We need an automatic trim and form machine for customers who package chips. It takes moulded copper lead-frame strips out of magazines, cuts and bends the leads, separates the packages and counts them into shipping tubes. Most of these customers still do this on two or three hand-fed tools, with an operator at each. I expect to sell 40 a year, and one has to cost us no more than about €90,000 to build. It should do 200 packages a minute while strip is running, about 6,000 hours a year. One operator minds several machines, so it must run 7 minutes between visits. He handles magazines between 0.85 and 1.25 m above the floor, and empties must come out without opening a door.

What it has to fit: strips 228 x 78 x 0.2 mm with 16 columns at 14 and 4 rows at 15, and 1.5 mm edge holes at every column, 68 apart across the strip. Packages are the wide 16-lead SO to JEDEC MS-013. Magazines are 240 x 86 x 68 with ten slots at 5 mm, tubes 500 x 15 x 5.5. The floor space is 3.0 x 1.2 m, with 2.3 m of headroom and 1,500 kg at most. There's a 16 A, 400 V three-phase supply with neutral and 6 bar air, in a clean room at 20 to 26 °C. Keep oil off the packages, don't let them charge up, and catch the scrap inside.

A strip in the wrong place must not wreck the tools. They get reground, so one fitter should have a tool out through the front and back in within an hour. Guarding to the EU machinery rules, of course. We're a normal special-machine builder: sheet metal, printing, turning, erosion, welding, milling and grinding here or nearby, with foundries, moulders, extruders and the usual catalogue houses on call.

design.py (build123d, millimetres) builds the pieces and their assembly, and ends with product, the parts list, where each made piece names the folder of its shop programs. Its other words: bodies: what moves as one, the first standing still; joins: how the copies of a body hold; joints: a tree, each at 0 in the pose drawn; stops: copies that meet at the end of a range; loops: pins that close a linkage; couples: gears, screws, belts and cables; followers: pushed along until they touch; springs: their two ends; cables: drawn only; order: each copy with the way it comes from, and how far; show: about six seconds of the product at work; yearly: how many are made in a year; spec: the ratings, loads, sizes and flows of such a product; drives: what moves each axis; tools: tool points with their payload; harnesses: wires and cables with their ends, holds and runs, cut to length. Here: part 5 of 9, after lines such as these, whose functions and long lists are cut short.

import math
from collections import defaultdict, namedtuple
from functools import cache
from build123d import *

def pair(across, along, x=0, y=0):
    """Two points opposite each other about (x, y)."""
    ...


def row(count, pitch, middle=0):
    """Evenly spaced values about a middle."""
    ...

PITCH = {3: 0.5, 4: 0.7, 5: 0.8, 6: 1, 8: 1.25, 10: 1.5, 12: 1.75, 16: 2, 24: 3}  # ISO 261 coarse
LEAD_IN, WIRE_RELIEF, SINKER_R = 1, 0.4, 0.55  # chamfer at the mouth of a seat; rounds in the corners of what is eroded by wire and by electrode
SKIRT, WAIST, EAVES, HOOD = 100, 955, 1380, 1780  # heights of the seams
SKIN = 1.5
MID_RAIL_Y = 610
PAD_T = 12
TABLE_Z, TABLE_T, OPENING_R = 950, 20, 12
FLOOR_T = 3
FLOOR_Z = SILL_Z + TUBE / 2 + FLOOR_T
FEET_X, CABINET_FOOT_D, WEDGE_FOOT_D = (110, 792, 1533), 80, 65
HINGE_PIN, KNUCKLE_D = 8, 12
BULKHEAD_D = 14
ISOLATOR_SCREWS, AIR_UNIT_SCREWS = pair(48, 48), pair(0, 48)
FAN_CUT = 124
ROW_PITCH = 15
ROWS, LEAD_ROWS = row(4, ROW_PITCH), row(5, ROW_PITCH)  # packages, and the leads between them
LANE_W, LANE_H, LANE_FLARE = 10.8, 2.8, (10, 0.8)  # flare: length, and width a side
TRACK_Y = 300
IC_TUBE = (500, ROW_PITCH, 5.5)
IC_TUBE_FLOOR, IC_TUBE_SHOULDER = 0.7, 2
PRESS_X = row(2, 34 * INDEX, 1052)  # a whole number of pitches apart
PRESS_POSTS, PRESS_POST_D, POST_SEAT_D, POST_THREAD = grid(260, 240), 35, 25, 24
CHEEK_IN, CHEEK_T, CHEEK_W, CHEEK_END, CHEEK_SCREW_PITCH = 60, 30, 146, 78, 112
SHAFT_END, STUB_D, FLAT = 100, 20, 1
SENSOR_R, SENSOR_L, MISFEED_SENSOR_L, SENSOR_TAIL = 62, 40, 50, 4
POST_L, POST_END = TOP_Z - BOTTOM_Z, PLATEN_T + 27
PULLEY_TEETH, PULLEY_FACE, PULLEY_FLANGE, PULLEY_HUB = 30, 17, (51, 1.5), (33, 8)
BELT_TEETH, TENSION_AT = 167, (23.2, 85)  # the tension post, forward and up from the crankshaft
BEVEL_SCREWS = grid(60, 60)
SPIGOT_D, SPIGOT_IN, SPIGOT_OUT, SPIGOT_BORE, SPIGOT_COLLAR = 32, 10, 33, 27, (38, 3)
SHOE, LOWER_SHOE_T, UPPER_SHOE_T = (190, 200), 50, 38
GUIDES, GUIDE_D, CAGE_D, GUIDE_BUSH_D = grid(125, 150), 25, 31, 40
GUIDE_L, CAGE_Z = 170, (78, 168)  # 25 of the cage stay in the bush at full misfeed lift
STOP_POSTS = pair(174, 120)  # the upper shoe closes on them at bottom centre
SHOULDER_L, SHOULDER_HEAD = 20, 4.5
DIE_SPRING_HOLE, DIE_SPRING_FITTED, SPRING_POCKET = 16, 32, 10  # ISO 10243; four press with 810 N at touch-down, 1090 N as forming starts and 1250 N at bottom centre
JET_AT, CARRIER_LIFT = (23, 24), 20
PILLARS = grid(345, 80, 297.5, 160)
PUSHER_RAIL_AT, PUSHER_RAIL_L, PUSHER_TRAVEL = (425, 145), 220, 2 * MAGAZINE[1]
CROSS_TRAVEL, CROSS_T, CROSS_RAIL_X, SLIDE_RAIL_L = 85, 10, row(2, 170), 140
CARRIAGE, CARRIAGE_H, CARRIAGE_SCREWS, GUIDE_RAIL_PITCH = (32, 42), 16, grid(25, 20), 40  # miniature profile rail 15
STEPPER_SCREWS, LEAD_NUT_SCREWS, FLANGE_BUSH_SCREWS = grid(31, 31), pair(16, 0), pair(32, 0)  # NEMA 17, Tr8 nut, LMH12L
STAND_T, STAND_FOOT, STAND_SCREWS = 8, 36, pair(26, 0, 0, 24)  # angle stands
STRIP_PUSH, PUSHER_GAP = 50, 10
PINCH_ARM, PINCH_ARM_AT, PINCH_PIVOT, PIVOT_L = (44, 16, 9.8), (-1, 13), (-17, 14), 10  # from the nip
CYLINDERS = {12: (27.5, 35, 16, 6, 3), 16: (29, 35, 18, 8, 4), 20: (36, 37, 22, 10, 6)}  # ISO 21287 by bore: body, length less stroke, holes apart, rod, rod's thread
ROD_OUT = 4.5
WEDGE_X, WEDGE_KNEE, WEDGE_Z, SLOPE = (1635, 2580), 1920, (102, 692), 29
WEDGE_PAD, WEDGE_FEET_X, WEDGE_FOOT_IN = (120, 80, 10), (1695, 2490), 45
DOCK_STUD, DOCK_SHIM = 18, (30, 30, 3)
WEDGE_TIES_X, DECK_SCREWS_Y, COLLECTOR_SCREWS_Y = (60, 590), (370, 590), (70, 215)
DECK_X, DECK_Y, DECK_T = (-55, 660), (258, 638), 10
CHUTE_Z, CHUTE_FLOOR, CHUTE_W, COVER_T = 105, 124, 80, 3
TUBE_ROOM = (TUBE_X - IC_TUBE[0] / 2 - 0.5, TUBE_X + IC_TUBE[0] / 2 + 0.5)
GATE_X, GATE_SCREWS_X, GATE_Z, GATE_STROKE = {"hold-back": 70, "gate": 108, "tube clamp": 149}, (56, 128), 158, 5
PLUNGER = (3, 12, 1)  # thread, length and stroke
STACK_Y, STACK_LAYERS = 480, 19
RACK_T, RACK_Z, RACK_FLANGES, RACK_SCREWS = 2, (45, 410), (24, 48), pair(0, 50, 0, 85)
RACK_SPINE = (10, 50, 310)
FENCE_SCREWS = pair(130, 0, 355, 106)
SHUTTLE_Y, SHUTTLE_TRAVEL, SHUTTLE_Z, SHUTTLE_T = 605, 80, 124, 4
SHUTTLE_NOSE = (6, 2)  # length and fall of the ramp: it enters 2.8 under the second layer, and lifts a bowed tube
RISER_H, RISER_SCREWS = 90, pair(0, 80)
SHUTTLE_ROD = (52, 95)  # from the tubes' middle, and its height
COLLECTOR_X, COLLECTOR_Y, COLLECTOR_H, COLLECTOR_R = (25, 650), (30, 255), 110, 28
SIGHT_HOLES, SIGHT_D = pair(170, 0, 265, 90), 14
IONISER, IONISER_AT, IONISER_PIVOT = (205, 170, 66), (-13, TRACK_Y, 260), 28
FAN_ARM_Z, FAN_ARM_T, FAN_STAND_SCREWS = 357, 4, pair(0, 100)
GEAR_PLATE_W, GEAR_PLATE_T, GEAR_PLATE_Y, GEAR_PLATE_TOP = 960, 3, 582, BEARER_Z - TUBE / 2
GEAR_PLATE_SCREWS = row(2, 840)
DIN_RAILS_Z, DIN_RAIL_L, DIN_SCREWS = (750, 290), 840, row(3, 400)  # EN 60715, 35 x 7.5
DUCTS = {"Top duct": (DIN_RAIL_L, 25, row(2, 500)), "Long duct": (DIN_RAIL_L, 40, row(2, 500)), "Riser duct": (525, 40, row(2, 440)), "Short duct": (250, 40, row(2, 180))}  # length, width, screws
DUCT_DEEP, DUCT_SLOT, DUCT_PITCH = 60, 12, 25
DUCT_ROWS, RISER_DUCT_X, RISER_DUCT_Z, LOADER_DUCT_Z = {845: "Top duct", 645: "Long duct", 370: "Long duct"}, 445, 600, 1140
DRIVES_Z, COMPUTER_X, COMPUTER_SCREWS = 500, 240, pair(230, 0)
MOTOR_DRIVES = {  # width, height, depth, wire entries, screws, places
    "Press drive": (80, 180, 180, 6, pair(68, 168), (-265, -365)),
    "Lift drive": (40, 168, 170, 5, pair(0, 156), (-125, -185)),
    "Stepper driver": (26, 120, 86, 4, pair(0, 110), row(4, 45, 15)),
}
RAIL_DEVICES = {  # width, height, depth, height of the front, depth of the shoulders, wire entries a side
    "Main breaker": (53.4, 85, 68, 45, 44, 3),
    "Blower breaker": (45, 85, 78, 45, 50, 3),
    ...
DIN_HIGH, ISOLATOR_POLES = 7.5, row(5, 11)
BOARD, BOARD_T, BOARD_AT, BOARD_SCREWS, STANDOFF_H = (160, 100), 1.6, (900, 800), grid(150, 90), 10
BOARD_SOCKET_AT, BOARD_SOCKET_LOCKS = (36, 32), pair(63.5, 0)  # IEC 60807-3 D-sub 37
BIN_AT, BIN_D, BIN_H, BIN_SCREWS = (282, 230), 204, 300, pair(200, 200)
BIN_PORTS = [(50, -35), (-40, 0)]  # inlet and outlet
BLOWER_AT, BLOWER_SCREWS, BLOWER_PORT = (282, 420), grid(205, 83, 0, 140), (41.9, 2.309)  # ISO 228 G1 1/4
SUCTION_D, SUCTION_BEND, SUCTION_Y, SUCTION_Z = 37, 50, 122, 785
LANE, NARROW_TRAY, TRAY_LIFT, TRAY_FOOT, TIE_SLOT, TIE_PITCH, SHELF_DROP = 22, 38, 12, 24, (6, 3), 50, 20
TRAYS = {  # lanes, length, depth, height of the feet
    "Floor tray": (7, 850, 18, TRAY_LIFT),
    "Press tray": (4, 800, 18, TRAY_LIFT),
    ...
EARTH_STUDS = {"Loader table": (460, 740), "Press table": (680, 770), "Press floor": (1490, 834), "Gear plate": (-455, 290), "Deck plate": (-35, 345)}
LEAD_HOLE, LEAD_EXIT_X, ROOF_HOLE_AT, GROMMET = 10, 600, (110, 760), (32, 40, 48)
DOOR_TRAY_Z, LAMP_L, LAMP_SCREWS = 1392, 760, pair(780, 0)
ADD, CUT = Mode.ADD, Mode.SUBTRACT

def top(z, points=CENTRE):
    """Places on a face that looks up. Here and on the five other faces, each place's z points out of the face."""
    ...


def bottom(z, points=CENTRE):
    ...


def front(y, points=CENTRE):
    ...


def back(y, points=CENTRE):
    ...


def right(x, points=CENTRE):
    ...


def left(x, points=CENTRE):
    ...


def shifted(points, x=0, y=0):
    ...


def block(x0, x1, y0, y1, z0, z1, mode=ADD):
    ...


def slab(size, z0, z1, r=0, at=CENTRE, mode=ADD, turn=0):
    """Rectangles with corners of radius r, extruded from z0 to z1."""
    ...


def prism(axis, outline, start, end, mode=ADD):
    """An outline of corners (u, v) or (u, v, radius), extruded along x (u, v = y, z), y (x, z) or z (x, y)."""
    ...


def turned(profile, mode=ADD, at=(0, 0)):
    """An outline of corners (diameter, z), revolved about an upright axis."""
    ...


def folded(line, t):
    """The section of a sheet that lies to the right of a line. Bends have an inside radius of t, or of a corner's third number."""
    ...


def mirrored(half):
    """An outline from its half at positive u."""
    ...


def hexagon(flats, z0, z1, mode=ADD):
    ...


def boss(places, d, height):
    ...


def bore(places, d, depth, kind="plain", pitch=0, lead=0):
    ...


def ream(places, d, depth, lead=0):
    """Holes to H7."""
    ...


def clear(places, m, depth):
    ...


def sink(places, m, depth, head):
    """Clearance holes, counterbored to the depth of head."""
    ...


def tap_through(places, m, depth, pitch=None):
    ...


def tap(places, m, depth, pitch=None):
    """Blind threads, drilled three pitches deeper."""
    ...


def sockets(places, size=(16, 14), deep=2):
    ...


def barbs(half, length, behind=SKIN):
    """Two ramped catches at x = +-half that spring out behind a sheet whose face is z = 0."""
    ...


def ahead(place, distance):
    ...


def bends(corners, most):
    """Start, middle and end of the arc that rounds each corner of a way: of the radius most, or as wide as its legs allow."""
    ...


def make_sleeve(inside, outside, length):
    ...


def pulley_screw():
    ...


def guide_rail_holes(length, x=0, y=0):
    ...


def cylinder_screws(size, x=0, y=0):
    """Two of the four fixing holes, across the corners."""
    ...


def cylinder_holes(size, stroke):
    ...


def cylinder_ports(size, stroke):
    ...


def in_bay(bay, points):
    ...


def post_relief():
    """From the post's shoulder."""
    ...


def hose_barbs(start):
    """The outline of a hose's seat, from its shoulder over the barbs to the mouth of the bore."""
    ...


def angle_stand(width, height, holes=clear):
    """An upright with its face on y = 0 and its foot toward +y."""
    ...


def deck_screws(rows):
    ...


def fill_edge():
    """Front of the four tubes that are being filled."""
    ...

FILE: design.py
def make_rack_spine():
    """Welded behind a rack's web, it carries the rack down to the tube bed."""
    thick, _, length = RACK_SPINE
    with BuildPart() as spine:
        slab(RACK_SPINE, RACK_Z[0], RACK_Z[0] + length)
        clear(right(thick / 2, RACK_SCREWS), 6, thick)
    return spine.part


def make_tube_fence():
    """Holds the tubes' lower ends until they have sunk behind the collector's end wall."""
    with BuildPart() as fence:
        slab((236, 40), 0, COVER_T, 4, [(fill_edge() + 58, 114)])
        clear(top(COVER_T, FENCE_SCREWS), 5, COVER_T)
    return fence.part


def tubes_in_row():
    """From the chute's lanes to the back of the stack."""
    return (STACK_Y - TRACK_Y) // ROW_PITCH + len(ROWS)


def make_tubes(columns, layers):
    length, width, high = IC_TUBE
    across, levels = row(columns, width), row(layers, high, layers * high / 2)
    with BuildPart() as tubes:
        with BuildSketch(Plane.YZ.offset(-length / 2)):
            Rectangle(columns * width, layers * high, align=(Align.CENTER, Align.MIN))
            with Locations(*[(y, layers * high) for y in row(columns + 1, width)]):
                RegularPolygon(IC_TUBE_SHOULDER, 4, mode=CUT)  # sloping shoulders
        extrude(amount=length)
        with BuildSketch(Plane.YZ.offset(-length / 2)):
            with Locations(*[(y, z - high / 2 + IC_TUBE_FLOOR - 0.1) for y in across for z in levels]):
                Rectangle(LANE_W + 0.4, LANE_H + 0.5, align=(Align.CENTER, Align.MIN))
        extrude(amount=length - 6, mode=CUT)
    return tubes.part


def make_shuttle_riser():
    with BuildPart() as riser:
        slab((34, SLIDE_RAIL_L), 0, RISER_H)
        tap(bottom(0, RISER_SCREWS), 5, 14)
        tap(top(RISER_H, guide_rail_holes(SLIDE_RAIL_L)), 3, 8)
    return riser.part


def make_shuttle_block():
    """Lies on the carriage at z = 0; its lug hangs down to the cylinder's rod."""
    base, (x, z), half = DECK_T + RISER_H + CARRIAGE_H, SHUTTLE_ROD, CARRIAGE[1] / 2
    with BuildPart() as lug:
        prism("y", [(-17, 0), (x - 12, 0, 8.5), (x - 12, z - base - 10), (x + 12, z - base - 10), (x + 12, SHUTTLE_Z - base), (-17, SHUTTLE_Z - base)], -half, half)
        clear(bottom(0, CARRIAGE_SCREWS), 3, SHUTTLE_Z - base)
        sink(back(half, [(x, z - base)]), 6, 2 * half, 20)
    return lug.part


def shuttle_nose():
    edge, (length, fall) = STACK_Y - len(ROWS) * ROW_PITCH / 2 + SHUTTLE_TRAVEL - SHUTTLE_Y, SHUTTLE_NOSE
    return [(edge, SHUTTLE_T - fall), (edge + length, SHUTTLE_T), (edge, SHUTTLE_T)]


def make_shuttle_plate():
    """Pushes the bottom layer of tubes out, and carries the stack on its back meanwhile."""
    edge, half = shuttle_nose()[0][0], 246
    with BuildPart() as plate:
        prism("z", mirrored([(half, edge, 3), (half, -5, 3), (30, 20, 6)]), 0, SHUTTLE_T)
        prism("x", shuttle_nose(), -half, half, CUT)
        clear(bottom(0, CARRIAGE_SCREWS), 3, SHUTTLE_T)
    return plate.part


def make_shuttle_stand():
    level = SHUTTLE_ROD[1] - DECK_T
    with BuildPart() as stand:
        angle_stand(40, level + 18)
        sink(back(STAND_T, cylinder_screws(20, 0, level)), 4, STAND_T, 4)
    return stand.part


def make_tube_collector():
    (x0, x1), (y0, y1), bend = COLLECTOR_X, COLLECTOR_Y, 2 * SKIN
    with BuildPart() as tray:
        prism("x", folded([(y1, 60), (y1, 0), (y0, 0), (y0, COLLECTOR_H)], SKIN), x0, x1 - bend)
        fillet(tray.edges().filter_by(Axis.Y).group_by(Axis.Z)[-1], COLLECTOR_R)
        prism("y", folded([(x1, COLLECTOR_H), (x1, 0), (x1 - 20, 0)], SKIN), y0 + bend, y1 - bend)
        fillet(tray.edges().filter_by(Axis.X).filter_by_position(Axis.X, x1 - SKIN, x1).group_by(Axis.Z)[-1].sort_by(Axis.Y)[0], COLLECTOR_R)
        bore(front(y0, SIGHT_HOLES), SIGHT_D, SKIN)  # they show when it is full
        clear(top(SKIN, deck_screws(COLLECTOR_SCREWS_Y)), 5, SKIN)
    return tray.part


def make_ioniser_arm():
    """Reaches from the upper rack's web at the origin forward over the chute."""
    x, y = IONISER_AT[0] + IONISER_PIVOT - TUBE_ROOM[0] + RACK_T, TRACK_Y - STACK_Y
    with BuildPart() as arm:
        prism("y", folded([(0, 45), (0, 0, 5), (-20, 0)], FAN_ARM_T), -28, 28)
        prism("z", [(-20, 28), (x - 10, 28, 20), (x - 10, y - 90, 20), (x + 42, y - 170, 4), (x + 42, -28, 20), (-20, -28)], 0, FAN_ARM_T)
        clear(top(FAN_ARM_T, shifted(FAN_STAND_SCREWS, x, y)), 5, FAN_ARM_T)
    return arm.part


def make_ioniser():
    with BuildPart() as case:
        Box(*IONISER)
        fillet(case.edges(), 3)
        bore(top(IONISER[2] / 2), 120, 2)  # intake filter
    return case.part


def make_ioniser_grille():
    face = -IONISER[2] / 2
    with BuildPart() as grille:
        slab((140, 140), face - 6, face, 12, [(-25, 0)])
        slab((6, 110), face - 6, face, at=[(x, 0) for x in row(11, 10, -25)], mode=CUT)
    return grille.part


def make_ioniser_stand():
    high, half = FAN_ARM_Z - IONISER_AT[2], IONISER[1] / 2 + 3
    with BuildPart() as stand:
        prism("x", folded([(-half, -16), (-half, high), (half, high), (half, -16)], 3), IONISER_PIVOT - 41, IONISER_PIVOT + 41)
        prism("y", [(IONISER_PIVOT + corner[0], *corner[1:]) for corner in mirrored([(21, -16, 10), (41, high - 6), (41, high)])], -half, half, Mode.INTERSECT)
        boss(front(-half, [(IONISER_PIVOT, 0)]) + back(half, [(IONISER_PIVOT, 0)]), 26, 12)  # clamping knobs
        bore(top(high, shifted(FAN_STAND_SCREWS, IONISER_PIVOT)), 5, 3)
    return stand.part


# ---------------------------------------------------------------- Electrics, air supply and scrap extraction
def panel_ducts():
    """As seen from behind: the three rows, then the risers for the mains and for the control wires."""
    return [(name, Pos(0, z)) for z, name in DUCT_ROWS.items()] + [("Riser duct", Pos(side * RISER_DUCT_X, RISER_DUCT_Z) * Rot(0, 0, 90)) for side in (-1, 1)]


def gear_plate_screws():
    """Tapped holes of the gear plate by what they hold."""
    return {
        "rails": top(0, [(x, z) for z in DIN_RAILS_Z for x in DIN_SCREWS]),
        "ducts": [place * Pos(x, 0) for name, place in panel_ducts() for x in DUCTS[name][2]],
        "drives": top(0, [point for *_, holes, places in [*MOTOR_DRIVES.values(), (COMPUTER_SCREWS, [COMPUTER_X])] for x in places for point in shifted(holes, x, DRIVES_Z)]),
    }


def gear_plate_fixings():
    points = [(x, MID_RAIL_Y - GEAR_PLATE_Y) for x in GEAR_PLATE_SCREWS]
    return back(FLOOR_Z + GEAR_PLATE_T, points), front(GEAR_PLATE_TOP - GEAR_PLATE_T, points)


def make_gear_plate():
    """The switchgear sits on z = 0; y is the height above the floor."""
    with BuildPart() as plate:
        prism("x", folded([(GEAR_PLATE_TOP, 45), (GEAR_PLATE_TOP, -GEAR_PLATE_T), (FLOOR_Z, -GEAR_PLATE_T), (FLOOR_Z, 45)], GEAR_PLATE_T), -GEAR_PLATE_W / 2, GEAR_PLATE_W / 2)
        for flange in gear_plate_fixings():
            clear(flange, 6, GEAR_PLATE_T)
        for holes in gear_plate_screws().values():
            tap_through(holes, 4, GEAR_PLATE_T)
        tap_through(top(0, [EARTH_STUDS["Gear plate"]]), 6, GEAR_PLATE_T)
    return plate.part


def make_mounting_rail():
    with BuildPart() as rail:
        prism("x", mirrored([(13.5, 0), (13.5, 6.5), (17.5, 6.5), (17.5, DIN_HIGH), (12.5, DIN_HIGH), (12.5, 1)]), -DIN_RAIL_L / 2, DIN_RAIL_L / 2)
        clear(top(1, [(x, 0) for x in DIN_SCREWS]), 4, 1)
    return rail.part


def wire_entries(name, side):
    """The terminals above (1) or below (-1) a unit on the gear plate, from the left. A rail terminal takes two wires on each side."""
    face = back if side > 0 else front
    if name in RAIL_DEVICES:
        width, height, _, _, shoulder, poles = RAIL_DEVICES[name]
        depths = (12, 23) if name.endswith("block") else (min(0.55 * shoulder, 38),)
        return face(side * height / 2, [(x, z) for x in row(poles, width / poles) for z in depths])
    if name in MOTOR_DRIVES:
        _, height, depth, poles = MOTOR_DRIVES[name][:4]
        supply = [(x, 0.3 * depth + 10) for x in row(poles, 7.5 if depth > 100 else 5)]
        safety = [(x, 0.3 * depth + 22) for x, _ in supply[-3:] if depth > 100]  # a servo's two torque-off inputs, and its brake's supply
        return face(side * (height / 2 - 11), supply + safety)
    return face(side * 75, pair(5, 0, 0, 40))


def make_rail_device(name):
    """Clips on a 35 mm rail whose face is z = 0."""
    width, height, depth, nose, shoulder, poles = RAIL_DEVICES[name]
    with BuildPart() as device:
        prism("x", mirrored([(17.55, 0), (17.55, -1.05), (17, -1.05), (17.5, -5), (height / 2, -5), (height / 2, shoulder), (nose / 2, shoulder), (nose / 2, depth)]), -width / 2, width / 2)
        sockets(wire_entries(name, 1) + wire_entries(name, -1), 2 * [min(5, 0.7 * width / poles)], 8)
        if name == "Controller":
            sockets(controller_sockets())
        if name == "Plug-in module":
            sockets(top(depth), (9, 56))  # D-sub 37
    return device.part


def controller_sockets():
    return front(-RAIL_DEVICES["Controller"][1] / 2, [(46, 44), (24, 44)])


def bus_sockets(depth):
    return top(depth, pair(0, 40))


def motor_sockets(name):
    """Under a drive: for the motor, and for its encoder."""
    _, height, depth = MOTOR_DRIVES[name][:3]
    return front(11 - height / 2, [(0, depth - 12), (0, depth - 56)])


def make_drive(name):
    width, height, depth, _, holes, _ = MOTOR_DRIVES[name]
    servo = name != "Stepper driver"
    with BuildPart() as drive:
        slab((width, height), 0, 4)
        slab((width, height - 22), 4, depth, 2)
        slab((3, height - 22), 8, 0.3 * depth, at=[(x, 0) for x in row(width // 8 - 1, 8)], mode=CUT)  # heat sink
        bore(wire_entries(name, 1), 4, 8)
        sockets(motor_sockets(name)[: 1 + servo], (min(width - 6, 34), 12))
        if servo:
            sockets(bus_sockets(depth))
            sockets(top(depth, [(0, 0.3 * height)]), (28, 12), 1)  # display
        clear(top(4, holes), 4, 4)
    return drive.part


def computer_sockets():
    return back(75, [(-90, 46)]) + top(66, [(x, -58) for x in row(6, 26)])


def make_vision_computer():
    with BuildPart() as computer:
        slab((244, 130), 0, 4, 4)
        slab((210, 150), 4, 66, 4)
        slab((6, 114), 58, 66, at=[(x, 18) for x in row(16, 12)], mode=CUT)
        sockets(computer_sockets())
        bore(wire_entries("Vision computer", 1), 4, 8)
        clear(top(4, COMPUTER_SCREWS), 4, 4)
    return computer.part


def duct_slots(name):
    return row(DUCTS[name][0] // DUCT_PITCH, DUCT_PITCH)


def make_duct(name):
    length, width, screws = DUCTS[name]
    with BuildPart() as duct:
        prism("x", mirrored([(width / 2, 0), (width / 2, DUCT_DEEP), (width / 2 - 1.5, DUCT_DEEP), (width / 2 - 1.5, 2)]), -length / 2, length / 2)
        slab((DUCT_SLOT, width), 10, DUCT_DEEP, at=[(x, 0) for x in duct_slots(name)], mode=CUT)
        if name == "Riser duct":  # a finger is broken out where each row joins
            slab((DUCT_PITCH, width), 10, DUCT_DEEP, at=[((z - RISER_DUCT_Z) // DUCT_PITCH * DUCT_PITCH + DUCT_PITCH / 2, 0) for z in DUCT_ROWS], mode=CUT)
        clear(top(2, [(x, 0) for x in screws]), 4, 2)
    return duct.part


def make_duct_cover(name):
    length, half = DUCTS[name][0], DUCTS[name][1] / 2
    with BuildPart() as cover:
        prism("x", mirrored([(half, DUCT_DEEP), (half, DUCT_DEEP - 5), (half + 1.2, DUCT_DEEP - 5), (half + 1.2, DUCT_DEEP + 1.5)]), -length / 2, length / 2)
    return cover.part


def tray_half(name):
    lanes = TRAYS[name][0]
    return (lanes + 1) * LANE / 2 if lanes > 1 else NARROW_TRAY / 2


def tray_feet(name):
    return pair(TRAYS[name][1] + TRAY_FOOT + 8, 0)


def tie_stations(name):
    return row(TRAYS[name][1] // TIE_PITCH, TIE_PITCH)


def make_tray(name):
    """A channel along x with its floor's top on z = 0. Each bundle has a lane, and is tied through the slots either side of it."""
    lanes, length, deep, lift = TRAYS[name]
    half, end = tray_half(name), length / 2 + 2 * SKIN
    with BuildPart() as tray:
        prism("x", folded([(SKIN - half, deep - SKIN), (SKIN - half, 0), (half - SKIN, 0), (half - SKIN, deep - SKIN)], SKIN), -length / 2, length / 2)
        if lift:
            prism("y", folded([(-end - TRAY_FOOT, -lift), (-end, -lift), (-end, 0), (end, 0), (end, -lift), (end + TRAY_FOOT, -lift)], SKIN), 6 - half, half - 6)
            clear(top(-lift, tray_feet(name)), 6, SKIN)
        slab(TIE_SLOT, -SKIN, 0, at=[(x, y) for x in tie_stations(name) for y in row(lanes + 1, LANE)], mode=CUT)
    return tray.part


def make_earth_stud(welded=False):
    """A ring terminal is clamped in the gap under its nut."""
    foot = [(0, 0)] if welded else [(0, -FLOOR_T), (6, -FLOOR_T), (6, 0)]
    with BuildPart() as stud:
        turned(foot + [(5, 0), (5, 15), (4, 16), (0, 16)])
        hexagon(10, 0, 6)
        hexagon(8, 7, 12)
    return stud.part


def make_grommet():
    inside, neck, rim = GROMMET
    with BuildPart() as grommet:
        turned([(inside, 2.2), (rim - 3, 2.2), (rim, 0), (neck, 0), (neck, -SKIN), (rim, -SKIN), (rim - 3, -SKIN - 2.2), (inside, -SKIN - 2.2)])
    return grommet.part


def make_work_lamp():
    with BuildPart() as lamp:
        prism("x", mirrored([(10, 0), (10, 12, 6)]), -LAMP_L / 2, LAMP_L / 2)
        slab((LAMP_L + 36, 16), 0, 2, 3)
        clear(top(2, LAMP_SCREWS), 4, 2)
    return lamp.part


def make_interface_board():
    """Gathers the sensors and valves above the table onto one cable to the controller."""
    with BuildPart() as board:
        slab(BOARD, 0, BOARD_T)
        bore(top(BOARD_T, BOARD_SCREWS + shifted(BOARD_SOCKET_LOCKS, *BOARD_SOCKET_AT)), 3.2, BOARD_T)
    return board.part


def make_board_standoff():
    with BuildPart() as standoff:
        hexagon(5.5, 0, STANDOFF_H)
        boss(bottom(0), 3, 6)
        bore(top(STANDOFF_H), 3, 7)
    return standoff.part


def isolator_terminals(side):
    return (back if side > 0 else front)(side * 29, [(x, -36) for x in ISOLATOR_POLES])


def make_isolator():
    with BuildPart() as body:
        slab((58, 58), -50, -SKIN, 4)
        bore(top(-SKIN, ISOLATOR_SCREWS), 4, 10)
        bore(top(-SKIN), 8, 10)
        bore(isolator_terminals(1) + isolator_terminals(-1), 6, 8)
    return body.part


def make_isolator_handle():
    with BuildPart() as handle:
        slab((64, 64), 0, 4, 4)
        turned([(0, -10), (8, -10), (8, 0), (40, 0), (40, 14), (0, 14)])
        slab((12, 46), 14, 32, 4)
        clear(top(4, ISOLATOR_SCREWS), 4, 4)
    return handle.part


def make_mains_gland():
    with BuildPart() as gland:
        hexagon(33, 0, 6)
        turned([(0, -10), (25, -10), (25, 6), (31, 6), (31, 24), (22, 31), (0, 31)])
        bore(top(31), 10.6, 41)  # tightened on the cord
    return gland.part


def make_fan_filter(depth):
    with BuildPart() as grille:
        slab((148.5, 148.5), 0, 16, 6)
        slab((FAN_CUT - 0.4, FAN_CUT - 0.4), -depth, 0, 2)
        barbs(FAN_CUT / 2 - 0.2, 30)
        slab((FAN_CUT - 4, FAN_CUT - 4), -20, 8, 2, mode=CUT)
        bore(bottom(-depth), 115, depth)
        slab((116, 7), 8, 16, at=[(0, y) for y in row(9, 13)], mode=CUT)  # louvres
    return grille.part


def air_unit_ports():
    """Inlet, outlet behind the dump valve, the branch for the gun, and the valve's socket."""
    return right(57, [(0, 30)]) + left(-57, [(0, 30)]) + top(50, [(-4, 0)]) + back(48, [(-36, 30)])


def make_air_service_unit():
    """The bracket's back lies on z = 0; y is up."""
    with BuildPart() as unit:
        slab((24, 64), 0, 10, 3)
        slab((114, 36), 10, 50, 4)
        boss(back(18, [(34, 30)]), 30, 50)  # knob
        boss(front(-18, [(34, 30)]), 34, 70)  # bowl
        boss(top(50, [(34, 0)]), 34, 18)  # gauge
        block(-47, -25, 18, 48, 19, 41)  # coil
        boss(front(-18, [(-36, 30)]), 16, 34)  # silencer
        bore(bottom(0, AIR_UNIT_SCREWS), 5, 10)
        for port, deep in zip(air_unit_ports(), (57, 57, 20, 8)):
            bore([port], 8, deep)
    return unit.part


def blower_ports():
    """Inlet and outlet."""
    return back(218, pair(90, 0, 0, 39))


def make_scrap_blower():
    with BuildPart() as blower:
        boss(back(0, [(0, 128)]), 246, 75)
        fillet(blower.edges().filter_by(GeomType.CIRCLE), 24)
        boss(back(75, [(0, 128)]), 138, 181)  # motor
        boss(back(60, pair(90, 0, 0, 39)), 66, 158)  # silencers
        slab((230, 115), 0, 8, 6, [(0, 140)])
        block(-40, 40, 110, 190, 190, 235)  # terminal box
        boss(right(40, [(150, 214)]), 22, 18)  # gland
        bore(blower_ports(), BLOWER_PORT[0], 25)
        bore(top(8, BLOWER_SCREWS), 7, 8)
    return blower.part


def make_hose_tail():
    with BuildPart() as tail:
        hexagon(46, 0, 6)
        turned([(SPIGOT_BORE, -16), (BLOWER_PORT[0], -16), (BLOWER_PORT[0], 0), *hose_barbs(0)])
        bore(top(6), SPIGOT_BORE, 6)
    return tail.part


def make_hose_hanger():
    """Hangs from a rail at y = 0."""
    eye = SUCTION_Z - GEAR_PLATE_TOP
    with BuildPart() as hanger:
        prism("z", mirrored([(25, 0), (25, eye - 26, 24)]), -FLOOR_T / 2, FLOOR_T / 2)
        bore(top(FLOOR_T / 2, [(0, eye)]), SUCTION_D + 1, FLOOR_T)
    return hanger.part


def suction_ways():
    """The two spigots of each hose, and the corners of its way between them."""
    y, z, (x, v) = SUCTION_Y, SUCTION_Z, BLOWER_AT
    ways = {
        "Slug hose": ("Hose spigot-1", 86, [(PRESS_X[0], 162, z), (PRESS_X[0] - 100, y, z), (430, y, z)], 190, "Hose spigot-2"),
        "Blower hose": ("Hose spigot-3", 132, [(x - 160, v - 60, 560), (x - 160, v + 330, 400)], 112, "Hose tail-1"),
    }
    return {name: ([a, b], [ahead(placed(a), 8), ahead(placed(a), lead), *map(Vector, via), ahead(placed(b), tail), ahead(placed(b), 8)]) for name, (a, lead, via, tail, b) in ways.items()}


def make_suction_hose(name):
    corners = suction_ways()[name][1]
    with BuildPart() as hose:
        with BuildLine() as way:
            start = corners[0]
            for arc in bends(corners, SUCTION_BEND):
                if (arc[0] - start).length > 0.01:
                    Line(start, arc[0])
                start = ThreePointArc(*arc) @ 1
            Line(start, corners[-1])
        with BuildSketch(Plane(corners[0], z_dir=corners[1] - corners[0])):
            Circle(SUCTION_D / 2)
            Circle(SPIGOT_D / 2, mode=CUT)
        sweep(path=way.wire())
    return hose.part


def make_bin_base():
    with BuildPart() as base:
        slab((226, 226), 0, COVER_T, 10)
        clear(top(COVER_T, BIN_SCREWS), 6, COVER_T)
    return base.part


def make_bin_shell():
    return make_sleeve(BIN_D - 4, BIN_D, BIN_H)


def make_bin_lid():
    """The suction holds it down on the shell's rim."""
    with BuildPart() as lid:
        turned([(0, -4), (BIN_D - 6, -4), (BIN_D - 4.6, -3), (BIN_D - 4.6, 0), (BIN_D + 8, 0), (BIN_D + 8, 16), (0, 16)])
        ream(top(16, BIN_PORTS), SPIGOT_D, 20, LEAD_IN)
    return lid.part


def make_bin_filter():
    with BuildPart() as cartridge:
        turned([(0, -120), (80, -120), (80, 0), (SPIGOT_D, 0), (SPIGOT_D, 9), (27, 9), (27, -114), (0, -114)])
    return cartridge.part


# ---------------------------------------------------------------- Parts list
S235, DC01, SS304, SS420, C45, CRMO = "mild steel S235", "steel DC01", "stainless steel 304", "stainless steel 420", "steel C45", "alloy steel 42CrMo4"
CASE_STEEL, SHAFT_STEEL, BEARING_STEEL = "case-hardening steel 16MnCr5", "hardened shaft steel", "bearing steel 100Cr6"
D2, CARBIDE, AL6061, GALVANISED = "tool steel D2", "tungsten carbide", "aluminium 6061-T6", "galvanised steel DX51D"
IVORY, MIRROR, NICKEL, ANODISED = "#e6e6da paint", "chrome", "nickel", "anodised aluminium"

PRESS_GEARMOTOR = "AC servo motor with brake, 1.5 kW, 2000 rpm, 400 V, on its bevel planetary gearbox 115, ratio 20, 290 N m"
LIFT_GEARMOTOR = "AC servo motor with brake, 0.4 kW, 3000 rpm, 230 V, on its planetary gearbox 60, ratio 20, 55 N m"
BEVEL_GEARBOX = "spiral bevel gearbox 80, ratio 1, shafts 20"
STEPPER, SCREW_STEPPER = "NEMA 17 stepper motor 42 x 48, D shaft 5, 0.5 N m, 2 A", "NEMA 17 stepper motor with lead screw Tr8 x 2 x 200 and flanged nut, 2 A"
PUSHER_GUIDE, SLIDE_GUIDE = (f"profile rail and carriage miniature 15, standard, {length} long, 4.61 kN" for length in (PUSHER_RAIL_L, SLIDE_RAIL_L))
CABINET_FOOT, WEDGE_FOOT = (f"levelling foot M16, steel base {d}, rubber sole, with lock nut" for d in (CABINET_FOOT_D, WEDGE_FOOT_D))
DOOR_PULL = "snap-in recessed door pull 48 x 110"
LEFT_HINGE, RIGHT_HINGE = (f"weld-on concealed lift-off hinge, pin {HINGE_PIN}, {hand} hand" for hand in ("left", "right"))
TOUCH_PANEL, DISPLAY = "touch panel 10.1 inch, 271 x 213, 24 V 12 W", "monitor 17 inch, 230 V 20 W"
PUSH_BUTTON, STOP_BUTTON = "push button 22, 1 NO 1 NC, 24 V", "emergency stop button 22, mushroom 40, 2 NC, 24 V"
BULKHEAD, GLAND, AIR_GUN = "bulkhead push-in elbow, tube 8, M14 x 1", "cable gland M25 with lock nut", "air blow gun with quick coupler"
LIGHT_TOWER, ION_FAN = "signal tower 50, three lamps and buzzer, 24 V 5 W", "bench ionising fan, 230 V 25 W"
GUIDE_SET, PINCH_ROLLER = f"ball guide post set {GUIDE_D} x {GUIDE_L} for die sets", "rubber-tyred idler roller 20 x 6 on a stud M5"
CAMERA, ISOLATOR = "machine vision camera 29 x 29 with lens and ring light, powered over Ethernet, 8 W", "panel isolator switch 4-pole 32 A 400 V with earth terminal, lockable"
TOP_DUCT, LONG_DUCT, RISER_DUCT, SHORT_DUCT = (f"slotted wiring duct {width} x {DUCT_DEEP} with cover, {length} long" for length, width, _ in DUCTS.values())


def made(material, finish, threads=()):
    return {"material": material, "finish": finish} | ({"threads": threads} if threads else {})


def standard(name):
    return {"bought": name}


def bought(name, material, finish, grams, threads=(), **flags):
    return standard(name) | made(material, finish, threads) | {"grams": grams} | flags


def male(d, start, end, pitch=None):
    return [{"male": True, "d": d, "pitch": pitch or PITCH[d], "from": [0, 0, start], "to": [0, 0, end]}]


def female(d, places, depth, pitch=None):
    return [{"male": False, "d": d, "pitch": pitch or PITCH[d], "from": xyz(place.position), "to": xyz((place * Pos(0, 0, -depth)).position)} for place in places]


def xyz(vector):
    return [round(value, 4) + 0.0 for value in vector]


def suction_hose(length):
    return bought(f"antistatic PU suction hose 32, cut to {length}", "rubber PU", "grey plastic", round(0.3 * length), flexible=True)


def curtain_stick(kind):
    name = f"slim safety light curtain {kind}, 15 x 32, 14 mm resolution, 120 high, type 4, 24 V, on its foot bracket"
    return bought(name, "steel, aluminium and pc", "yellow paint", 210)


def cylinder_name(size, stroke):
    return f"double-acting compact air cylinder, bore {size}, stroke {stroke}, magnetic piston" + ", air-cushioned ends" * (stroke == SHUTTLE_TRAVEL)


def cylinder_body(size, stroke, grams):
    return bought(cylinder_name(size, stroke), "aluminium", "aluminium", grams, female(4, cylinder_holes(size, stroke), 8) + female(5, cylinder_ports(size, stroke), 4.5))


def cylinder_rod(size, stroke, grams):
    return bought(cylinder_name(size, stroke), "stainless steel", "ground steel", grams, female(CYLINDERS[size][4], top(ROD_OUT), 10))


PIECES = {
    "Panel magnet": standard("MAGNET 20x5"),
    "Rod ball bush": bought("linear ball bush 10 x 19 x 55, long", "bearing steel", "ground steel", 62),
    "Feed ball bush": bought("linear ball bush 12 x 21 x 30, standard", "bearing steel", "ground steel", 32),
    "Die spring": bought(f"ISO 10243 die spring, medium duty, hole 16, 38 long, 33.9 N/mm, fitted at {DIE_SPRING_FITTED}", "spring steel", "blue", 18.8),
    "Main bearing inner": standard("BEARING 6210"),  # both with C3 clearance, 0.018 to 0.036 and 0.025 to 0.051, of which the fits take 0.016
    "Big end bearing inner": standard("BEARING 6216"),
    "Cam bearing inner": standard("BEARING 6004"),
    "Main bearing outer": standard("BEARING 6210"),
    "Big end bearing outer": standard("BEARING 6216"),
    "Cam bearing outer": standard("BEARING 6004"),
    "Cam roller": bought("stud cam follower 16 x 11, M6", "bearing steel", "ground steel", 19, male(6, 0, -14)),
    "Proximity sensor": bought("inductive sensor M8 x 40, flush, 2 mm, PNP 24 V", "stainless steel", "steel", 16, male(8, 0, SENSOR_L - SENSOR_TAIL, 1)),
    "Misfeed sensor": bought("inductive sensor M8 x 50 with M8 plug, flush, 2 mm, PNP 24 V", "stainless steel", "steel", 14, male(8, 0, MISFEED_SENSOR_L - SENSOR_TAIL, 1)),
    "All-metal sensor": bought("inductive sensor M8 x 40, factor 1, flush, 2 mm on all metals, PNP 24 V", "stainless steel", "steel", 16, male(8, 0, SENSOR_L - SENSOR_TAIL, 1)),
    "Shaft circlip": bought("shaft circlip DIN 471 80 x 2.5, groove 76.5 x 2.65", "spring steel", "blackened steel", 27, flexible=True),
    "Bore circlip": bought("bore circlip, plain snap ring SB 140 x 2.5, groove 142.3 x 2.65", "spring steel", "blackened steel", 41, flexible=True),
    "Grease nipple": bought("grease nipple M6, DIN 71412 A, straight", "zinc steel", "zinc steel", 3, male(6, 0, -5.5)),
    "Press motor": bought(PRESS_GEARMOTOR, "aluminium and steel", "black paint", 7300),
    "Lift motor": bought(LIFT_GEARMOTOR, "aluminium and steel", "black paint", 1357),
    "Press motor shaft": bought(PRESS_GEARMOTOR, "steel C45", "steel", 1590),
    "Lift motor shaft": bought(LIFT_GEARMOTOR, "steel C45", "steel", 295),
    "Press gearbox": bought(PRESS_GEARMOTOR, "steel and aluminium", "grey paint", 10500),
    "Lift gearbox": bought(LIFT_GEARMOTOR, "steel and aluminium", "grey paint", 1268),
    "Press gearbox shaft": bought(PRESS_GEARMOTOR, "alloy steel 42CrMo4", "steel", 1050),
    "Lift gearbox shaft": bought(LIFT_GEARMOTOR, "alloy steel 42CrMo4", "steel", 110),
    "Bevel gearbox": bought(BEVEL_GEARBOX, "aluminium and steel", "grey paint", 1700, female(6, top(0, BEVEL_SCREWS), 14)),
    "Bevel gearbox input": bought(BEVEL_GEARBOX, "steel C45", "steel", 200),
    "Bevel gearbox output": bought(BEVEL_GEARBOX, "steel C45", "steel", 290),
    "Cam pulley": bought("timing pulley HTD 5M, 30 teeth, 15 mm belt, bore 20", "aluminium 6061", "aluminium", 85, female(5, pulley_screw(), (PULLEY_HUB[0] - STUB_D) / 2)),
    "Crank pulley": bought("timing pulley HTD 5M, 30 teeth, 15 mm belt, bore 20, steel", "steel", "steel", 240, female(5, pulley_screw(), (PULLEY_HUB[0] - STUB_D) / 2)),
    "Timing belt": bought("timing belt round-tooth 5 mm, 15 wide, endless, 835 long, 167 teeth", "rubber", "black rubber", 43, flexible=True),
    "Tension roller": bought("belt tension roller 40 x 20, sealed, with an eccentric hub and its screw M8", "bearing steel", "ground steel", 165, male(8, 0, -13)),
    "Stepper motor": bought(STEPPER, "aluminium and steel", "black paint", 366, female(3, top(0, STEPPER_SCREWS), 4.5)),
    "Screw stepper": bought(SCREW_STEPPER, "aluminium and steel", "black paint", 364, female(3, top(0, STEPPER_SCREWS), 4.5)),
    "Stepper shaft": bought(STEPPER, "stainless steel 303", "ground steel", 60),
    "Lead screw": bought(SCREW_STEPPER, "stainless steel 304", "rolled steel", 125),
    "Lead nut": bought(SCREW_STEPPER, "brass", "brass", 14),
    "Flanged ball bush": bought("linear ball bush 12 x 21 x 57, long, oval flange", "bearing steel", "ground steel", 110),
    "Pusher rail": bought(PUSHER_GUIDE, "bearing steel", "ground steel", 233),
    "Slide rail": bought(SLIDE_GUIDE, "bearing steel", "ground steel", 148),
    "Pusher carriage": bought(PUSHER_GUIDE, "bearing steel", "ground steel", 59, female(3, top(CARRIAGE_H, CARRIAGE_SCREWS), 5)),
    "Slide carriage": bought(SLIDE_GUIDE, "bearing steel", "ground steel", 59, female(3, top(CARRIAGE_H, CARRIAGE_SCREWS), 5)),
    "Strip pusher cylinder": cylinder_body(12, STRIP_PUSH, 140),
    "Clamp cylinder": cylinder_body(16, 10, 81),
    "Carrier cylinder": cylinder_body(16, CARRIER_LIFT, 105),
    "Gate cylinder": cylinder_body(12, GATE_STROKE, 75),
    "Shuttle cylinder": cylinder_body(20, SHUTTLE_TRAVEL, 290),
    "Strip pusher cylinder rod": cylinder_rod(12, STRIP_PUSH, 18),
    "Clamp cylinder rod": cylinder_rod(16, 10, 14),
    "Carrier cylinder rod": cylinder_rod(16, CARRIER_LIFT, 20),
    "Gate cylinder rod": cylinder_rod(12, GATE_STROKE, 7),
    "Shuttle cylinder rod": cylinder_rod(20, SHUTTLE_TRAVEL, 70),
    "Reed switch": bought("reed switch with clamp screw for a 4 mm cylinder groove, 24 V, with its lead", "pa66", "black plastic", 1),
    "Air fitting": bought("push-in fitting M5, tube 4", "brass", "brass", 4, male(5, 0, -4)),
    "Air elbow": bought("swivel push-in elbow M5, tube 4", "brass", "nickel", 5, male(5, 0, -4)),
    "Valve manifold": bought("valve manifold with five 5/2 solenoid valves, the first with a pressure regulator, 10 mm, push-in 4, 24 V DC 1 W", "aluminium", "aluminium", 420),
    "Left post": made(S235, IVORY),
    "Middle post": made(S235, IVORY),
    "Right post": made(S235, IVORY),
    "Short sill": made(S235, IVORY),
    "Long sill": made(S235, IVORY),
    "Short rail": made(S235, IVORY),
    "Long rail": made(S235, IVORY),
    "Ridge rail": made(S235, IVORY),
    "Mid rail": made(S235, IVORY),
    "Cross rail": made(S235, IVORY),
    "Press bearer": made(S235, IVORY),
    "Foot plate": made(S235, IVORY, female(16, top(PAD_T), PAD_T)),
    "Cabinet foot": bought(CABINET_FOOT, "steel", "chrome", 650, male(16, SKIRT, 145)),
    "Wedge foot": bought(WEDGE_FOOT, "steel", "chrome", 480, male(16, WEDGE_Z[0] - WEDGE_PAD[2], 145)),
    "Wedge corner foot": bought(WEDGE_FOOT, "steel", "chrome", 480, male(16, WEDGE_Z[0], 145)),
    "Cabinet foot sole": bought(CABINET_FOOT, "rubber", "#b5583c rubber", 40),
    "Wedge foot sole": bought(WEDGE_FOOT, "rubber", "#b5583c rubber", 25),
    "Loader floor": made(S235, IVORY),
    "Press floor": made(S235, IVORY),
    "Loader table": made(S235, NICKEL, female(8, top(0, in_bay(0, PILLARS)), TABLE_T)),
    "Press table": made(S235, NICKEL),
    "Lower left door": made(DC01, IVORY),
    "Lower middle door": made(DC01, IVORY),
    "Lower right door": made(DC01, IVORY),
    "Left mirror panel": made(SS304, MIRROR),
    "Mirror panel": made(SS304, MIRROR),
    "Left nut frame": made(S235, IVORY),
    "Nut frame": made(S235, IVORY),
    "Loader door": made(DC01, IVORY),
    "Press door": made(DC01, IVORY),
    "Hood door": made(DC01, IVORY),
    "Rear hood door": made(DC01, IVORY),
    "Rear loader door": made(DC01, IVORY),
    "Rear door": made(DC01, IVORY),
    "Front left cover": made(DC01, IVORY),
    "Rear left cover": made(DC01, IVORY),
    "Front right cover": made(DC01, IVORY),
    "Rear right cover": made(DC01, IVORY),
    "Lower left panel": made(DC01, IVORY),
    "Upper left panel": made(DC01, IVORY),
    "Lower right panel": made(DC01, IVORY),
    "Upper right panel": made(DC01, IVORY),
    "Hood right panel": made(DC01, IVORY),
    "Hood left panel": made(DC01, IVORY),
    "Loader roof": made(DC01, IVORY),
    "Hood roof": made(DC01, IVORY),
    "Window pane": made("PC ESD", "clear"),
    "Left hinge": bought(LEFT_HINGE, "mild steel", IVORY, 75),
    "Right hinge": bought(RIGHT_HINGE, "mild steel", IVORY, 75),

    "Left hinge knuckle": bought(LEFT_HINGE, "mild steel", IVORY, 14),
    "Right hinge knuckle": bought(RIGHT_HINGE, "mild steel", IVORY, 14),
    "Door catch": bought("magnetic door catch with two safety reed contacts and spring terminals, 40 N, 24 V", "pa6-gf30", "black plastic", 35),
    "Door pull rim": bought(DOOR_PULL, "abs", "satin chrome", 14),
    "Door pull cup": bought(DOOR_PULL, "abs", "black plastic", 14),
    "Plain door pull": bought("snap-in recessed door pull 48 x 110, plain", "abs", "black plastic", 28),
    "Touch panel": bought(TOUCH_PANEL, "pc-abs v0", "dark grey plastic", 1188),
    "Touch panel screen": bought(TOUCH_PANEL, "glass", "#e6eefa plastic", 112),
    "Touch panel clamp": bought("panel mounting clip with jack screw", "mild steel", "zinc steel", 8),
    "Button barrel": bought(PUSH_BUTTON, "pa66", "satin chrome", 12, male(22, -1, -14, 1.5)),
    "Stop barrel": bought(STOP_BUTTON, "pa66", "satin chrome", 14, male(22, -1, -14, 1.5)),
    "Green button": bought(PUSH_BUTTON, "pc", "#2c8f68 plastic", 3),
    "Lit button": bought(PUSH_BUTTON, "pc", "#4df5c0 plastic", 3),
    "Red button": bought(PUSH_BUTTON, "pc", "#c4372d plastic", 3),
    "Yellow button": bought(PUSH_BUTTON, "pc", "#efd945 plastic", 3),
    "Stop mushroom": bought(STOP_BUTTON, "pa66", "#d5403c plastic", 14),
    "Bulkhead nut": bought(BULKHEAD, "brass", "nickel", 6, female(BULKHEAD_D, top(0), 5, 1)),
    "Gland nut": bought(GLAND, "pa6", "black plastic", 4, female(25, top(0), 5, 1.5)),
    "Button contacts": bought(PUSH_BUTTON, "pa66", "grey plastic", 33, female(22, top(0), 11, 1.5)),
    "Stop contacts": bought(STOP_BUTTON, "pa66", "grey plastic", 33, female(22, top(0), 11, 1.5)),
    "Legend plate": bought("legend plate for 22 mm controls", "abs", "#cfc84a plastic", 1),
    "Switch legend": bought("self-adhesive legend plate 27 x 17", "abs", "#cfc84a plastic", 0.5),
    "Lamp switch": bought("rocker switch, cut-out 22 x 30, 250 V 16 A", "pa66", "white plastic", 14),
    "Hole plug": bought("hole plug 10, sheet 1.5", "pa6", "white plastic", 0.5),
    "Tower base": bought(LIGHT_TOWER, "pc", "white plastic", 146),
    "Green tower lamp": bought(LIGHT_TOWER, "pc", "#2fa548 plastic", 50),
    "Yellow tower lamp": bought(LIGHT_TOWER, "pc", "#ecd81c plastic", 50),
    "Red tower lamp": bought(LIGHT_TOWER, "pc", "#b01c20 plastic", 62),
    "Monitor": bought(DISPLAY, "abs", "black plastic", 2100),
    "Monitor screen": bought(DISPLAY, "glass", "#fbf6ee plastic", 400),
    "Keyboard": bought("compact USB keyboard, 5 V", "abs", "black plastic", 380),
    "Mouse": bought("USB mouse, 5 V", "abs", "black plastic", 85),
    "Gun hook": made(SS304, "stainless"),
    "Air gun": bought(AIR_GUN, "acetal", "#f2604e plastic", 95),
    "Air gun nozzle": bought(AIR_GUN, "steel", "chrome", 14),
    "Air gun coupler": bought(AIR_GUN, "steel", "chrome", 70),
    "Bulkhead elbow": bought(BULKHEAD, "brass", "nickel", 45, male(BULKHEAD_D, 0, -16, 1)),
    "Coiled hose": bought("coiled PU air hose 8 x 5, 3 m", "rubber PU", "#ff7a62 plastic", 120, flexible=True),
    "Press bed": made(C45, NICKEL),
    "Post bush": made("bronze CuSn12", "bronze"),
    "Slide bush": made("bronze CuSn12", "bronze"),
    "Press post": made(CRMO, "chrome", male(POST_THREAD, -post_relief()[1], -POST_END) + male(POST_THREAD, POST_L + post_relief()[1], POST_L + POST_END)),
    "Bottom plate": made(C45, NICKEL),
    "Slide plate": made(C45, NICKEL),
    "Top plate": made(C45, NICKEL),
    "Crank cheek": made(C45, NICKEL, female(10, top(CHEEK_T, [TENSION_AT]), 20)),
    "Lift pedestal": made(C45, NICKEL),
    "Crankshaft": made(CRMO, "ground steel"),
    "Lift shaft": made(CRMO, "ground steel"),
    "Link": made(CRMO, "blackened steel"),
    "Link bush": made("bronze CuAl10", "bronze"),
    "Clevis": made(C45, "blackened steel"),
    "Wrist pin": made(CASE_STEEL, "ground steel"),
    "Press adapter": made(C45, NICKEL),
    "Lift adapter": made(C45, NICKEL),
    "Home flag": made(C45, "blackened steel"),
    "Ram": made(CRMO, "chrome"),
    "Ram shim": made(C45, "ground steel"),
    "Ram holder": made(C45, NICKEL),
    "Cam shaft": made(C45, "ground steel"),
    "Tension post": made(C45, NICKEL, male(10, -3, -18)),
    "Rail cam": made(CASE_STEEL, "ground steel"),
    "Feed cam": made(CASE_STEEL, "ground steel"),
    "Lift bar": made(C45, "blackened steel"),
    "Lift rod": made(SHAFT_STEEL, "chrome"),
    "Rail spring": made("spring steel", "blackened steel"),
    "Front strip rail": made(SS420, "ground steel"),
    "Rear strip rail": made(SS420, "ground steel"),
    "Feed bar post": made(AL6061, ANODISED),
    "Feed bar": made(SHAFT_STEEL, "chrome"),
    "Feed slider": made(AL6061, ANODISED),
    "Feed spring": made("spring steel", "blackened steel"),
    "Feed plate": made(AL6061, ANODISED),
    "Finger holder": made(AL6061, ANODISED),
    "Entry finger": made(SS420, "ground steel"),
    "Exit finger": made(SS420, "ground steel"),
    "Feed pin": made(SS420, "ground steel"),
    "Scrap funnel": made(AL6061, ANODISED),
    "Hose spigot": made(AL6061, ANODISED),
    "Trim lower shoe": made(C45, NICKEL, female(6, top(LOWER_SHOE_T, STOP_POSTS), 12)),
    "Form lower shoe": made(C45, NICKEL, female(6, top(LOWER_SHOE_T, STOP_POSTS), 12)),
    "Upper shoe": made(C45, NICKEL),
    "Guide post": bought(GUIDE_SET, "bearing steel", "ground steel", 650),
    "Ball cage": bought(GUIDE_SET, "acetal and bearing steel", "#4f86b4 plastic", 45),
    "Guide bush": bought(GUIDE_SET, "bearing steel", "ground steel", 235),
    "Stop post": made(C45, "blackened steel", male(6, -2, -10)),
    "Trim die plate": made(D2, "ground steel"),
    "Form die plate": made(D2, "ground steel"),
    "Dambar insert": made(CARBIDE, "grey steel"),
    "Preform anvil": made(CARBIDE, "grey steel"),
    "Form anvil": made(CARBIDE, "grey steel"),
    "Separation insert": made(CARBIDE, "grey steel"),
    "Trim stripper": made(D2, "ground steel"),
    "Form stripper": made(D2, "ground steel"),
    "Trim punch plate": made(D2, "ground steel"),
    "Form punch plate": made(D2, "ground steel"),
    "Comb punch": made(CARBIDE, "grey steel"),
    "Lead punch": made(CARBIDE, "grey steel"),
    "Preform punch": made(CARBIDE, "grey steel"),
    "Edge preform punch": made(CARBIDE, "grey steel"),
    "Form punch": made(CARBIDE, "grey steel"),
    "Edge form punch": made(CARBIDE, "grey steel"),
    "Separation punch": made(CARBIDE, "grey steel"),
    "Pilot": made(BEARING_STEEL, "ground steel"),
    "Sensing pin": made(BEARING_STEEL, "ground steel"),
    "Sensing spring": made("spring steel", "steel"),
    "Stripper bolt": bought("stripper bolt, shoulder 6 x 20, thread M5, 12.9", "alloy steel", "blackened steel", 8, male(5, -SHOULDER_L, -SHOULDER_L - 9.5)),
    "Stripper guide pin": bought("headed stripper guide pin 8 x 40, 60 HRC, lapped", "bearing steel", "ground steel", 17),
    "Carrier": made(SS420, "ground steel"),
    "Outfeed": made(SS420, "ground steel"),
    "Outfeed cover": made(SS304, "stainless"),
    "Outfeed bend": made(AL6061, ANODISED),
    "Bend cover": made(SS304, "stainless"),
    "Chopper anvil": made(CRMO, "blackened steel"),
    "Chopper hood": made(AL6061, ANODISED),
    "Chopper blade": made(D2, "ground steel"),
    "Blade shim": made(C45, "ground steel"),
    "Duct flange": made(SS304, "stainless"),
    "Scrap duct": made(SS304, "stainless"),
    "Magazine shelf": made(AL6061, ANODISED),
    "Shelf pillar": made(AL6061, ANODISED, male(8, -2.5, -16)),
    "Shelf guide": made(AL6061, ANODISED),
    "Pusher paddle": made(AL6061, ANODISED),
    "Exit slide": made(SS304, "stainless"),
    "Exit liner": made("PTFE slideway liner", "grey plastic"),
    "Exit rest": made(AL6061, "black anodised aluminium"),
    "Light curtain sender": curtain_stick("sender"),
    "Light curtain receiver": curtain_stick("receiver"),
    "Cross slide": made(AL6061, ANODISED),
    "Nut block": made(AL6061, ANODISED),
    "Motor stand": made(AL6061, ANODISED),
    "Elevator shaft": made(SHAFT_STEEL, "chrome"),
    "Elevator motor plate": made(AL6061, ANODISED),
    "Magazine fork": made(AL6061, ANODISED),
    "Back stop": made(AL6061, ANODISED),
    "Clamp jaw": made("acetal (POM)", "black plastic"),
    "Magazine": made("aluminium 6063-T6", ANODISED),
    "Lead frame strip": bought("moulded lead frame strip 228 x 78, 64 packages", "copper", "copper", 51, prop=True),
    "Strip pusher stand": made(AL6061, ANODISED),
    "Strip pusher pin": made(SS304, "stainless", male(3, -1, -7)),
    "Inlet stand": made(AL6061, ANODISED),
    "Inlet guide": made(AL6061, "hard anodised aluminium"),
    "Drive roller": made(SS304, "stainless"),
    "Pinch arm": made(AL6061, "hard anodised aluminium"),
    "Pinch spring": made("spring steel", "steel"),
    "Pivot screw": bought("shoulder screw 6 x 10, M5, 12.9", "alloy steel", "blackened steel", 6, male(5, -PIVOT_L, -PIVOT_L - 9.5)),
    "Pinch roller stud": bought(PINCH_ROLLER, "steel", "steel", 4.5, male(5, 0, -7)),
    "Pinch roller": bought(PINCH_ROLLER, "rubber PU", "black rubber", 3),
    "Camera post": made(AL6061, "black anodised aluminium"),
    "Camera arm": made(AL6061, "black anodised aluminium"),
    "Camera": bought(CAMERA, "aluminium", "black paint", 190, female(3, back(14.5, pair(20, 0)), 5)),
    "Ring light": bought(CAMERA, "aluminium", "black paint", 110),
    "Wedge sill": made(S235, IVORY),
    "Wedge tall post": made(S235, IVORY),
    "Wedge low post": made(S235, IVORY),
    "Wedge top rail": made(S235, IVORY),
    "Wedge slope rail": made(S235, IVORY),
    "Wedge tie": made(S235, IVORY),
    "Lower docking tie": made(S235, IVORY),
    "Upper docking tie": made(S235, IVORY),
    "Docking boss": made(S235, IVORY, male(8, -2.5, -DOCK_STUD)),
    "Docking shim": made(SS304, "stainless"),
    "Deck tie": made(S235, IVORY),
    "Wedge foot plate": made(S235, IVORY, female(16, top(0), WEDGE_PAD[2])),
    "Wedge corner plate": made(S235, IVORY, female(16, bottom(0), WEDGE_PAD[2])),
    "Wedge skin": made(DC01, IVORY),
    "Wedge end sheet": made(DC01, IVORY),
    "Wedge side panel": made(DC01, IVORY),
    "Panel tab": made(S235, IVORY),
    "Flush pull": bought("snap-in flush pull 108 x 30", "abs", "#b4b4b2 plastic", 12),
    "Deck plate": made(AL6061, ANODISED),
    "Chute stand": made(AL6061, ANODISED),
    "Chute leg": made(AL6061, ANODISED),
    "Chute": made(AL6061, "#b3ae9c anodised aluminium"),
    "Chute cover": made(SS304, "stainless"),
    "Blow block": made(AL6061, ANODISED),
    "Sensor bridge": made(AL6061, ANODISED),
    "Fibre head": bought("diffuse fibre optic sensor head M4", "brass", "nickel", 2.5, male(4, 0, 14)),
    "Chute vibrator": bought("pneumatic ball vibrator 8, M5 port, 6 bar", "aluminium", "aluminium", 130, female(5, front(-12, [(0, 24)]), 5)),
    "Fibre amplifier": bought("fibre sensor amplifier block, 12 channels, PNP 24 V", "pc", "light grey plastic", 160),
    "Gate bridge": made(AL6061, ANODISED),
    "Gate comb": made("PEEK ESD", "black plastic"),
    "Holdback bar": made("PEEK ESD", "black plastic"),
    "Spring plunger": bought("spring plunger M3 x 12, pin, slot, steel, 1.5 to 4 N, with thread lock", "steel", "blackened steel", 0.4, male(PLUNGER[0], 0, -PLUNGER[1])),
    "Tube clamp comb": made("PEEK ESD", "black plastic"),
    "Tube bed": made(AL6061, ANODISED),
    "Upper tube rack": made(SS304, "stainless"),
    "Lower tube rack": made(SS304, "stainless"),
    "Rack spine": made(SS304, "stainless"),
    "Tube fence": made(SS304, "stainless"),
    "Tube row": bought("16 antistatic shipping tubes for wide SO packages, 500 long, plugged", "PVC", "#3a30b4 plastic", 16 * 28, prop=True),
    "Tube stack": bought("72 antistatic shipping tubes for wide SO packages, 500 long, plugged", "PVC", "#3a30b4 plastic", 72 * 28, prop=True),
    "Shuttle riser": made(AL6061, ANODISED),
    "Shuttle block": made(AL6061, ANODISED),
    "Shuttle plate": made(SS304, "stainless"),
    "Shuttle stand": made(AL6061, ANODISED),
    "Tube collector": made(SS304, MIRROR),
    "Ioniser arm": made(SS304, "stainless"),
    "Ioniser": bought(ION_FAN, "steel", "white paint", 1500),
    "Ioniser grille": bought(ION_FAN, "abs", "black plastic", 60),
    "Ioniser stand": bought(ION_FAN, "steel", "black paint", 420, female(5, top(FAN_ARM_Z - IONISER_AT[2], shifted(FAN_STAND_SCREWS, IONISER_PIVOT)), 3)),
    "Gear plate": made(GALVANISED, "zinc steel"),
    "Mounting rail": bought("top-hat rail EN 60715 35 x 7.5, 840 long", "mild steel", "zinc steel", 290),
    "Main breaker": bought("circuit breaker 3-pole C16 400 V", "PA6-GF30 V0", "light grey plastic", 330),
    "Blower breaker": bought("motor circuit breaker 3-pole 1.6 A 400 V", "PA6-GF30 V0", "light grey plastic", 260),
    "Branch breaker": bought("circuit breaker 2-pole C6 230 V", "PA6-GF30 V0", "light grey plastic", 220),
    "Contactor": bought("contactor 3-pole 25 A with mirror contact, coil 24 V DC", "PA6-GF30 V0", "grey plastic", 400),
    "Power supply": bought("rail power supply 24 V 20 A 480 W", "aluminium", "aluminium", 1040),
    "Fuse module": bought("electronic circuit breaker, 8 channels of 1 to 10 A, 45 wide, 24 V", "pc v0", "grey plastic", 180),
    "Safety relay": bought("PLC safety relay, 4 in, 6 out, 45 wide, 24 V", "pc v0", "yellow plastic", 300),
    "Controller": bought("PLC CPU, 14 in, 10 out, 110 wide, 24 V", "pc v0", "dark grey plastic", 415),
    "Plug-in module": bought("PLC input and output module, 16 in, 16 out on a D-sub 37, 45 wide, 24 V", "pc v0", "dark grey plastic", 220),
    "Controller module": bought("PLC input and output module, 16 in, 16 out, 70 wide, 24 V", "pc v0", "dark grey plastic", 310),
    "Terminal block": bought("block of 26 four-wire rail terminals 2.5 mm2 24 A, with bridges and end stops", "PA6-GF30 V0", "light grey plastic", 240),
    "Earth block": bought("block of ten four-wire earth rail terminals 2.5 mm2", "PA6-GF30 V0", "green plastic", 120),
    "Sensor block": bought("block of twelve four-wire rail terminals 2.5 mm2 24 A, with bridges and end stops", "PA6-GF30 V0", "light grey plastic", 115),
    "Press drive": bought("servo drive with safe torque off, 1.5 kW, 400 V, 5.4 A, 80 x 180 x 180", "aluminium and pc-abs v0", "dark grey plastic", 2300),
    "Lift drive": bought("servo drive with safe torque off, 0.4 kW, 230 V, 2.8 A, 40 x 168 x 170", "aluminium and pc-abs v0", "dark grey plastic", 1000),
    "Stepper driver": bought("stepper driver 2.2 A, 24 V, 26 x 120 x 76", "aluminium", "black paint", 200),
    "Vision computer": bought("fanless box computer, 2 camera ports, 24 V 40 W", "aluminium", "black paint", 2200),
    "Top duct": bought(TOP_DUCT, "PVC", "light grey plastic", 230),
    "Long duct": bought(LONG_DUCT, "PVC", "light grey plastic", 300),
    "Riser duct": bought(RISER_DUCT, "PVC", "light grey plastic", 180),
    "Short duct": bought(SHORT_DUCT, "PVC", "white plastic", 90),
    "Top duct cover": bought(TOP_DUCT, "PVC", "light grey plastic", 62),
    "Long duct cover": bought(LONG_DUCT, "PVC", "light grey plastic", 90),
    "Riser duct cover": bought(RISER_DUCT, "PVC", "light grey plastic", 56),
    "Short duct cover": bought(SHORT_DUCT, "PVC", "white plastic", 27),
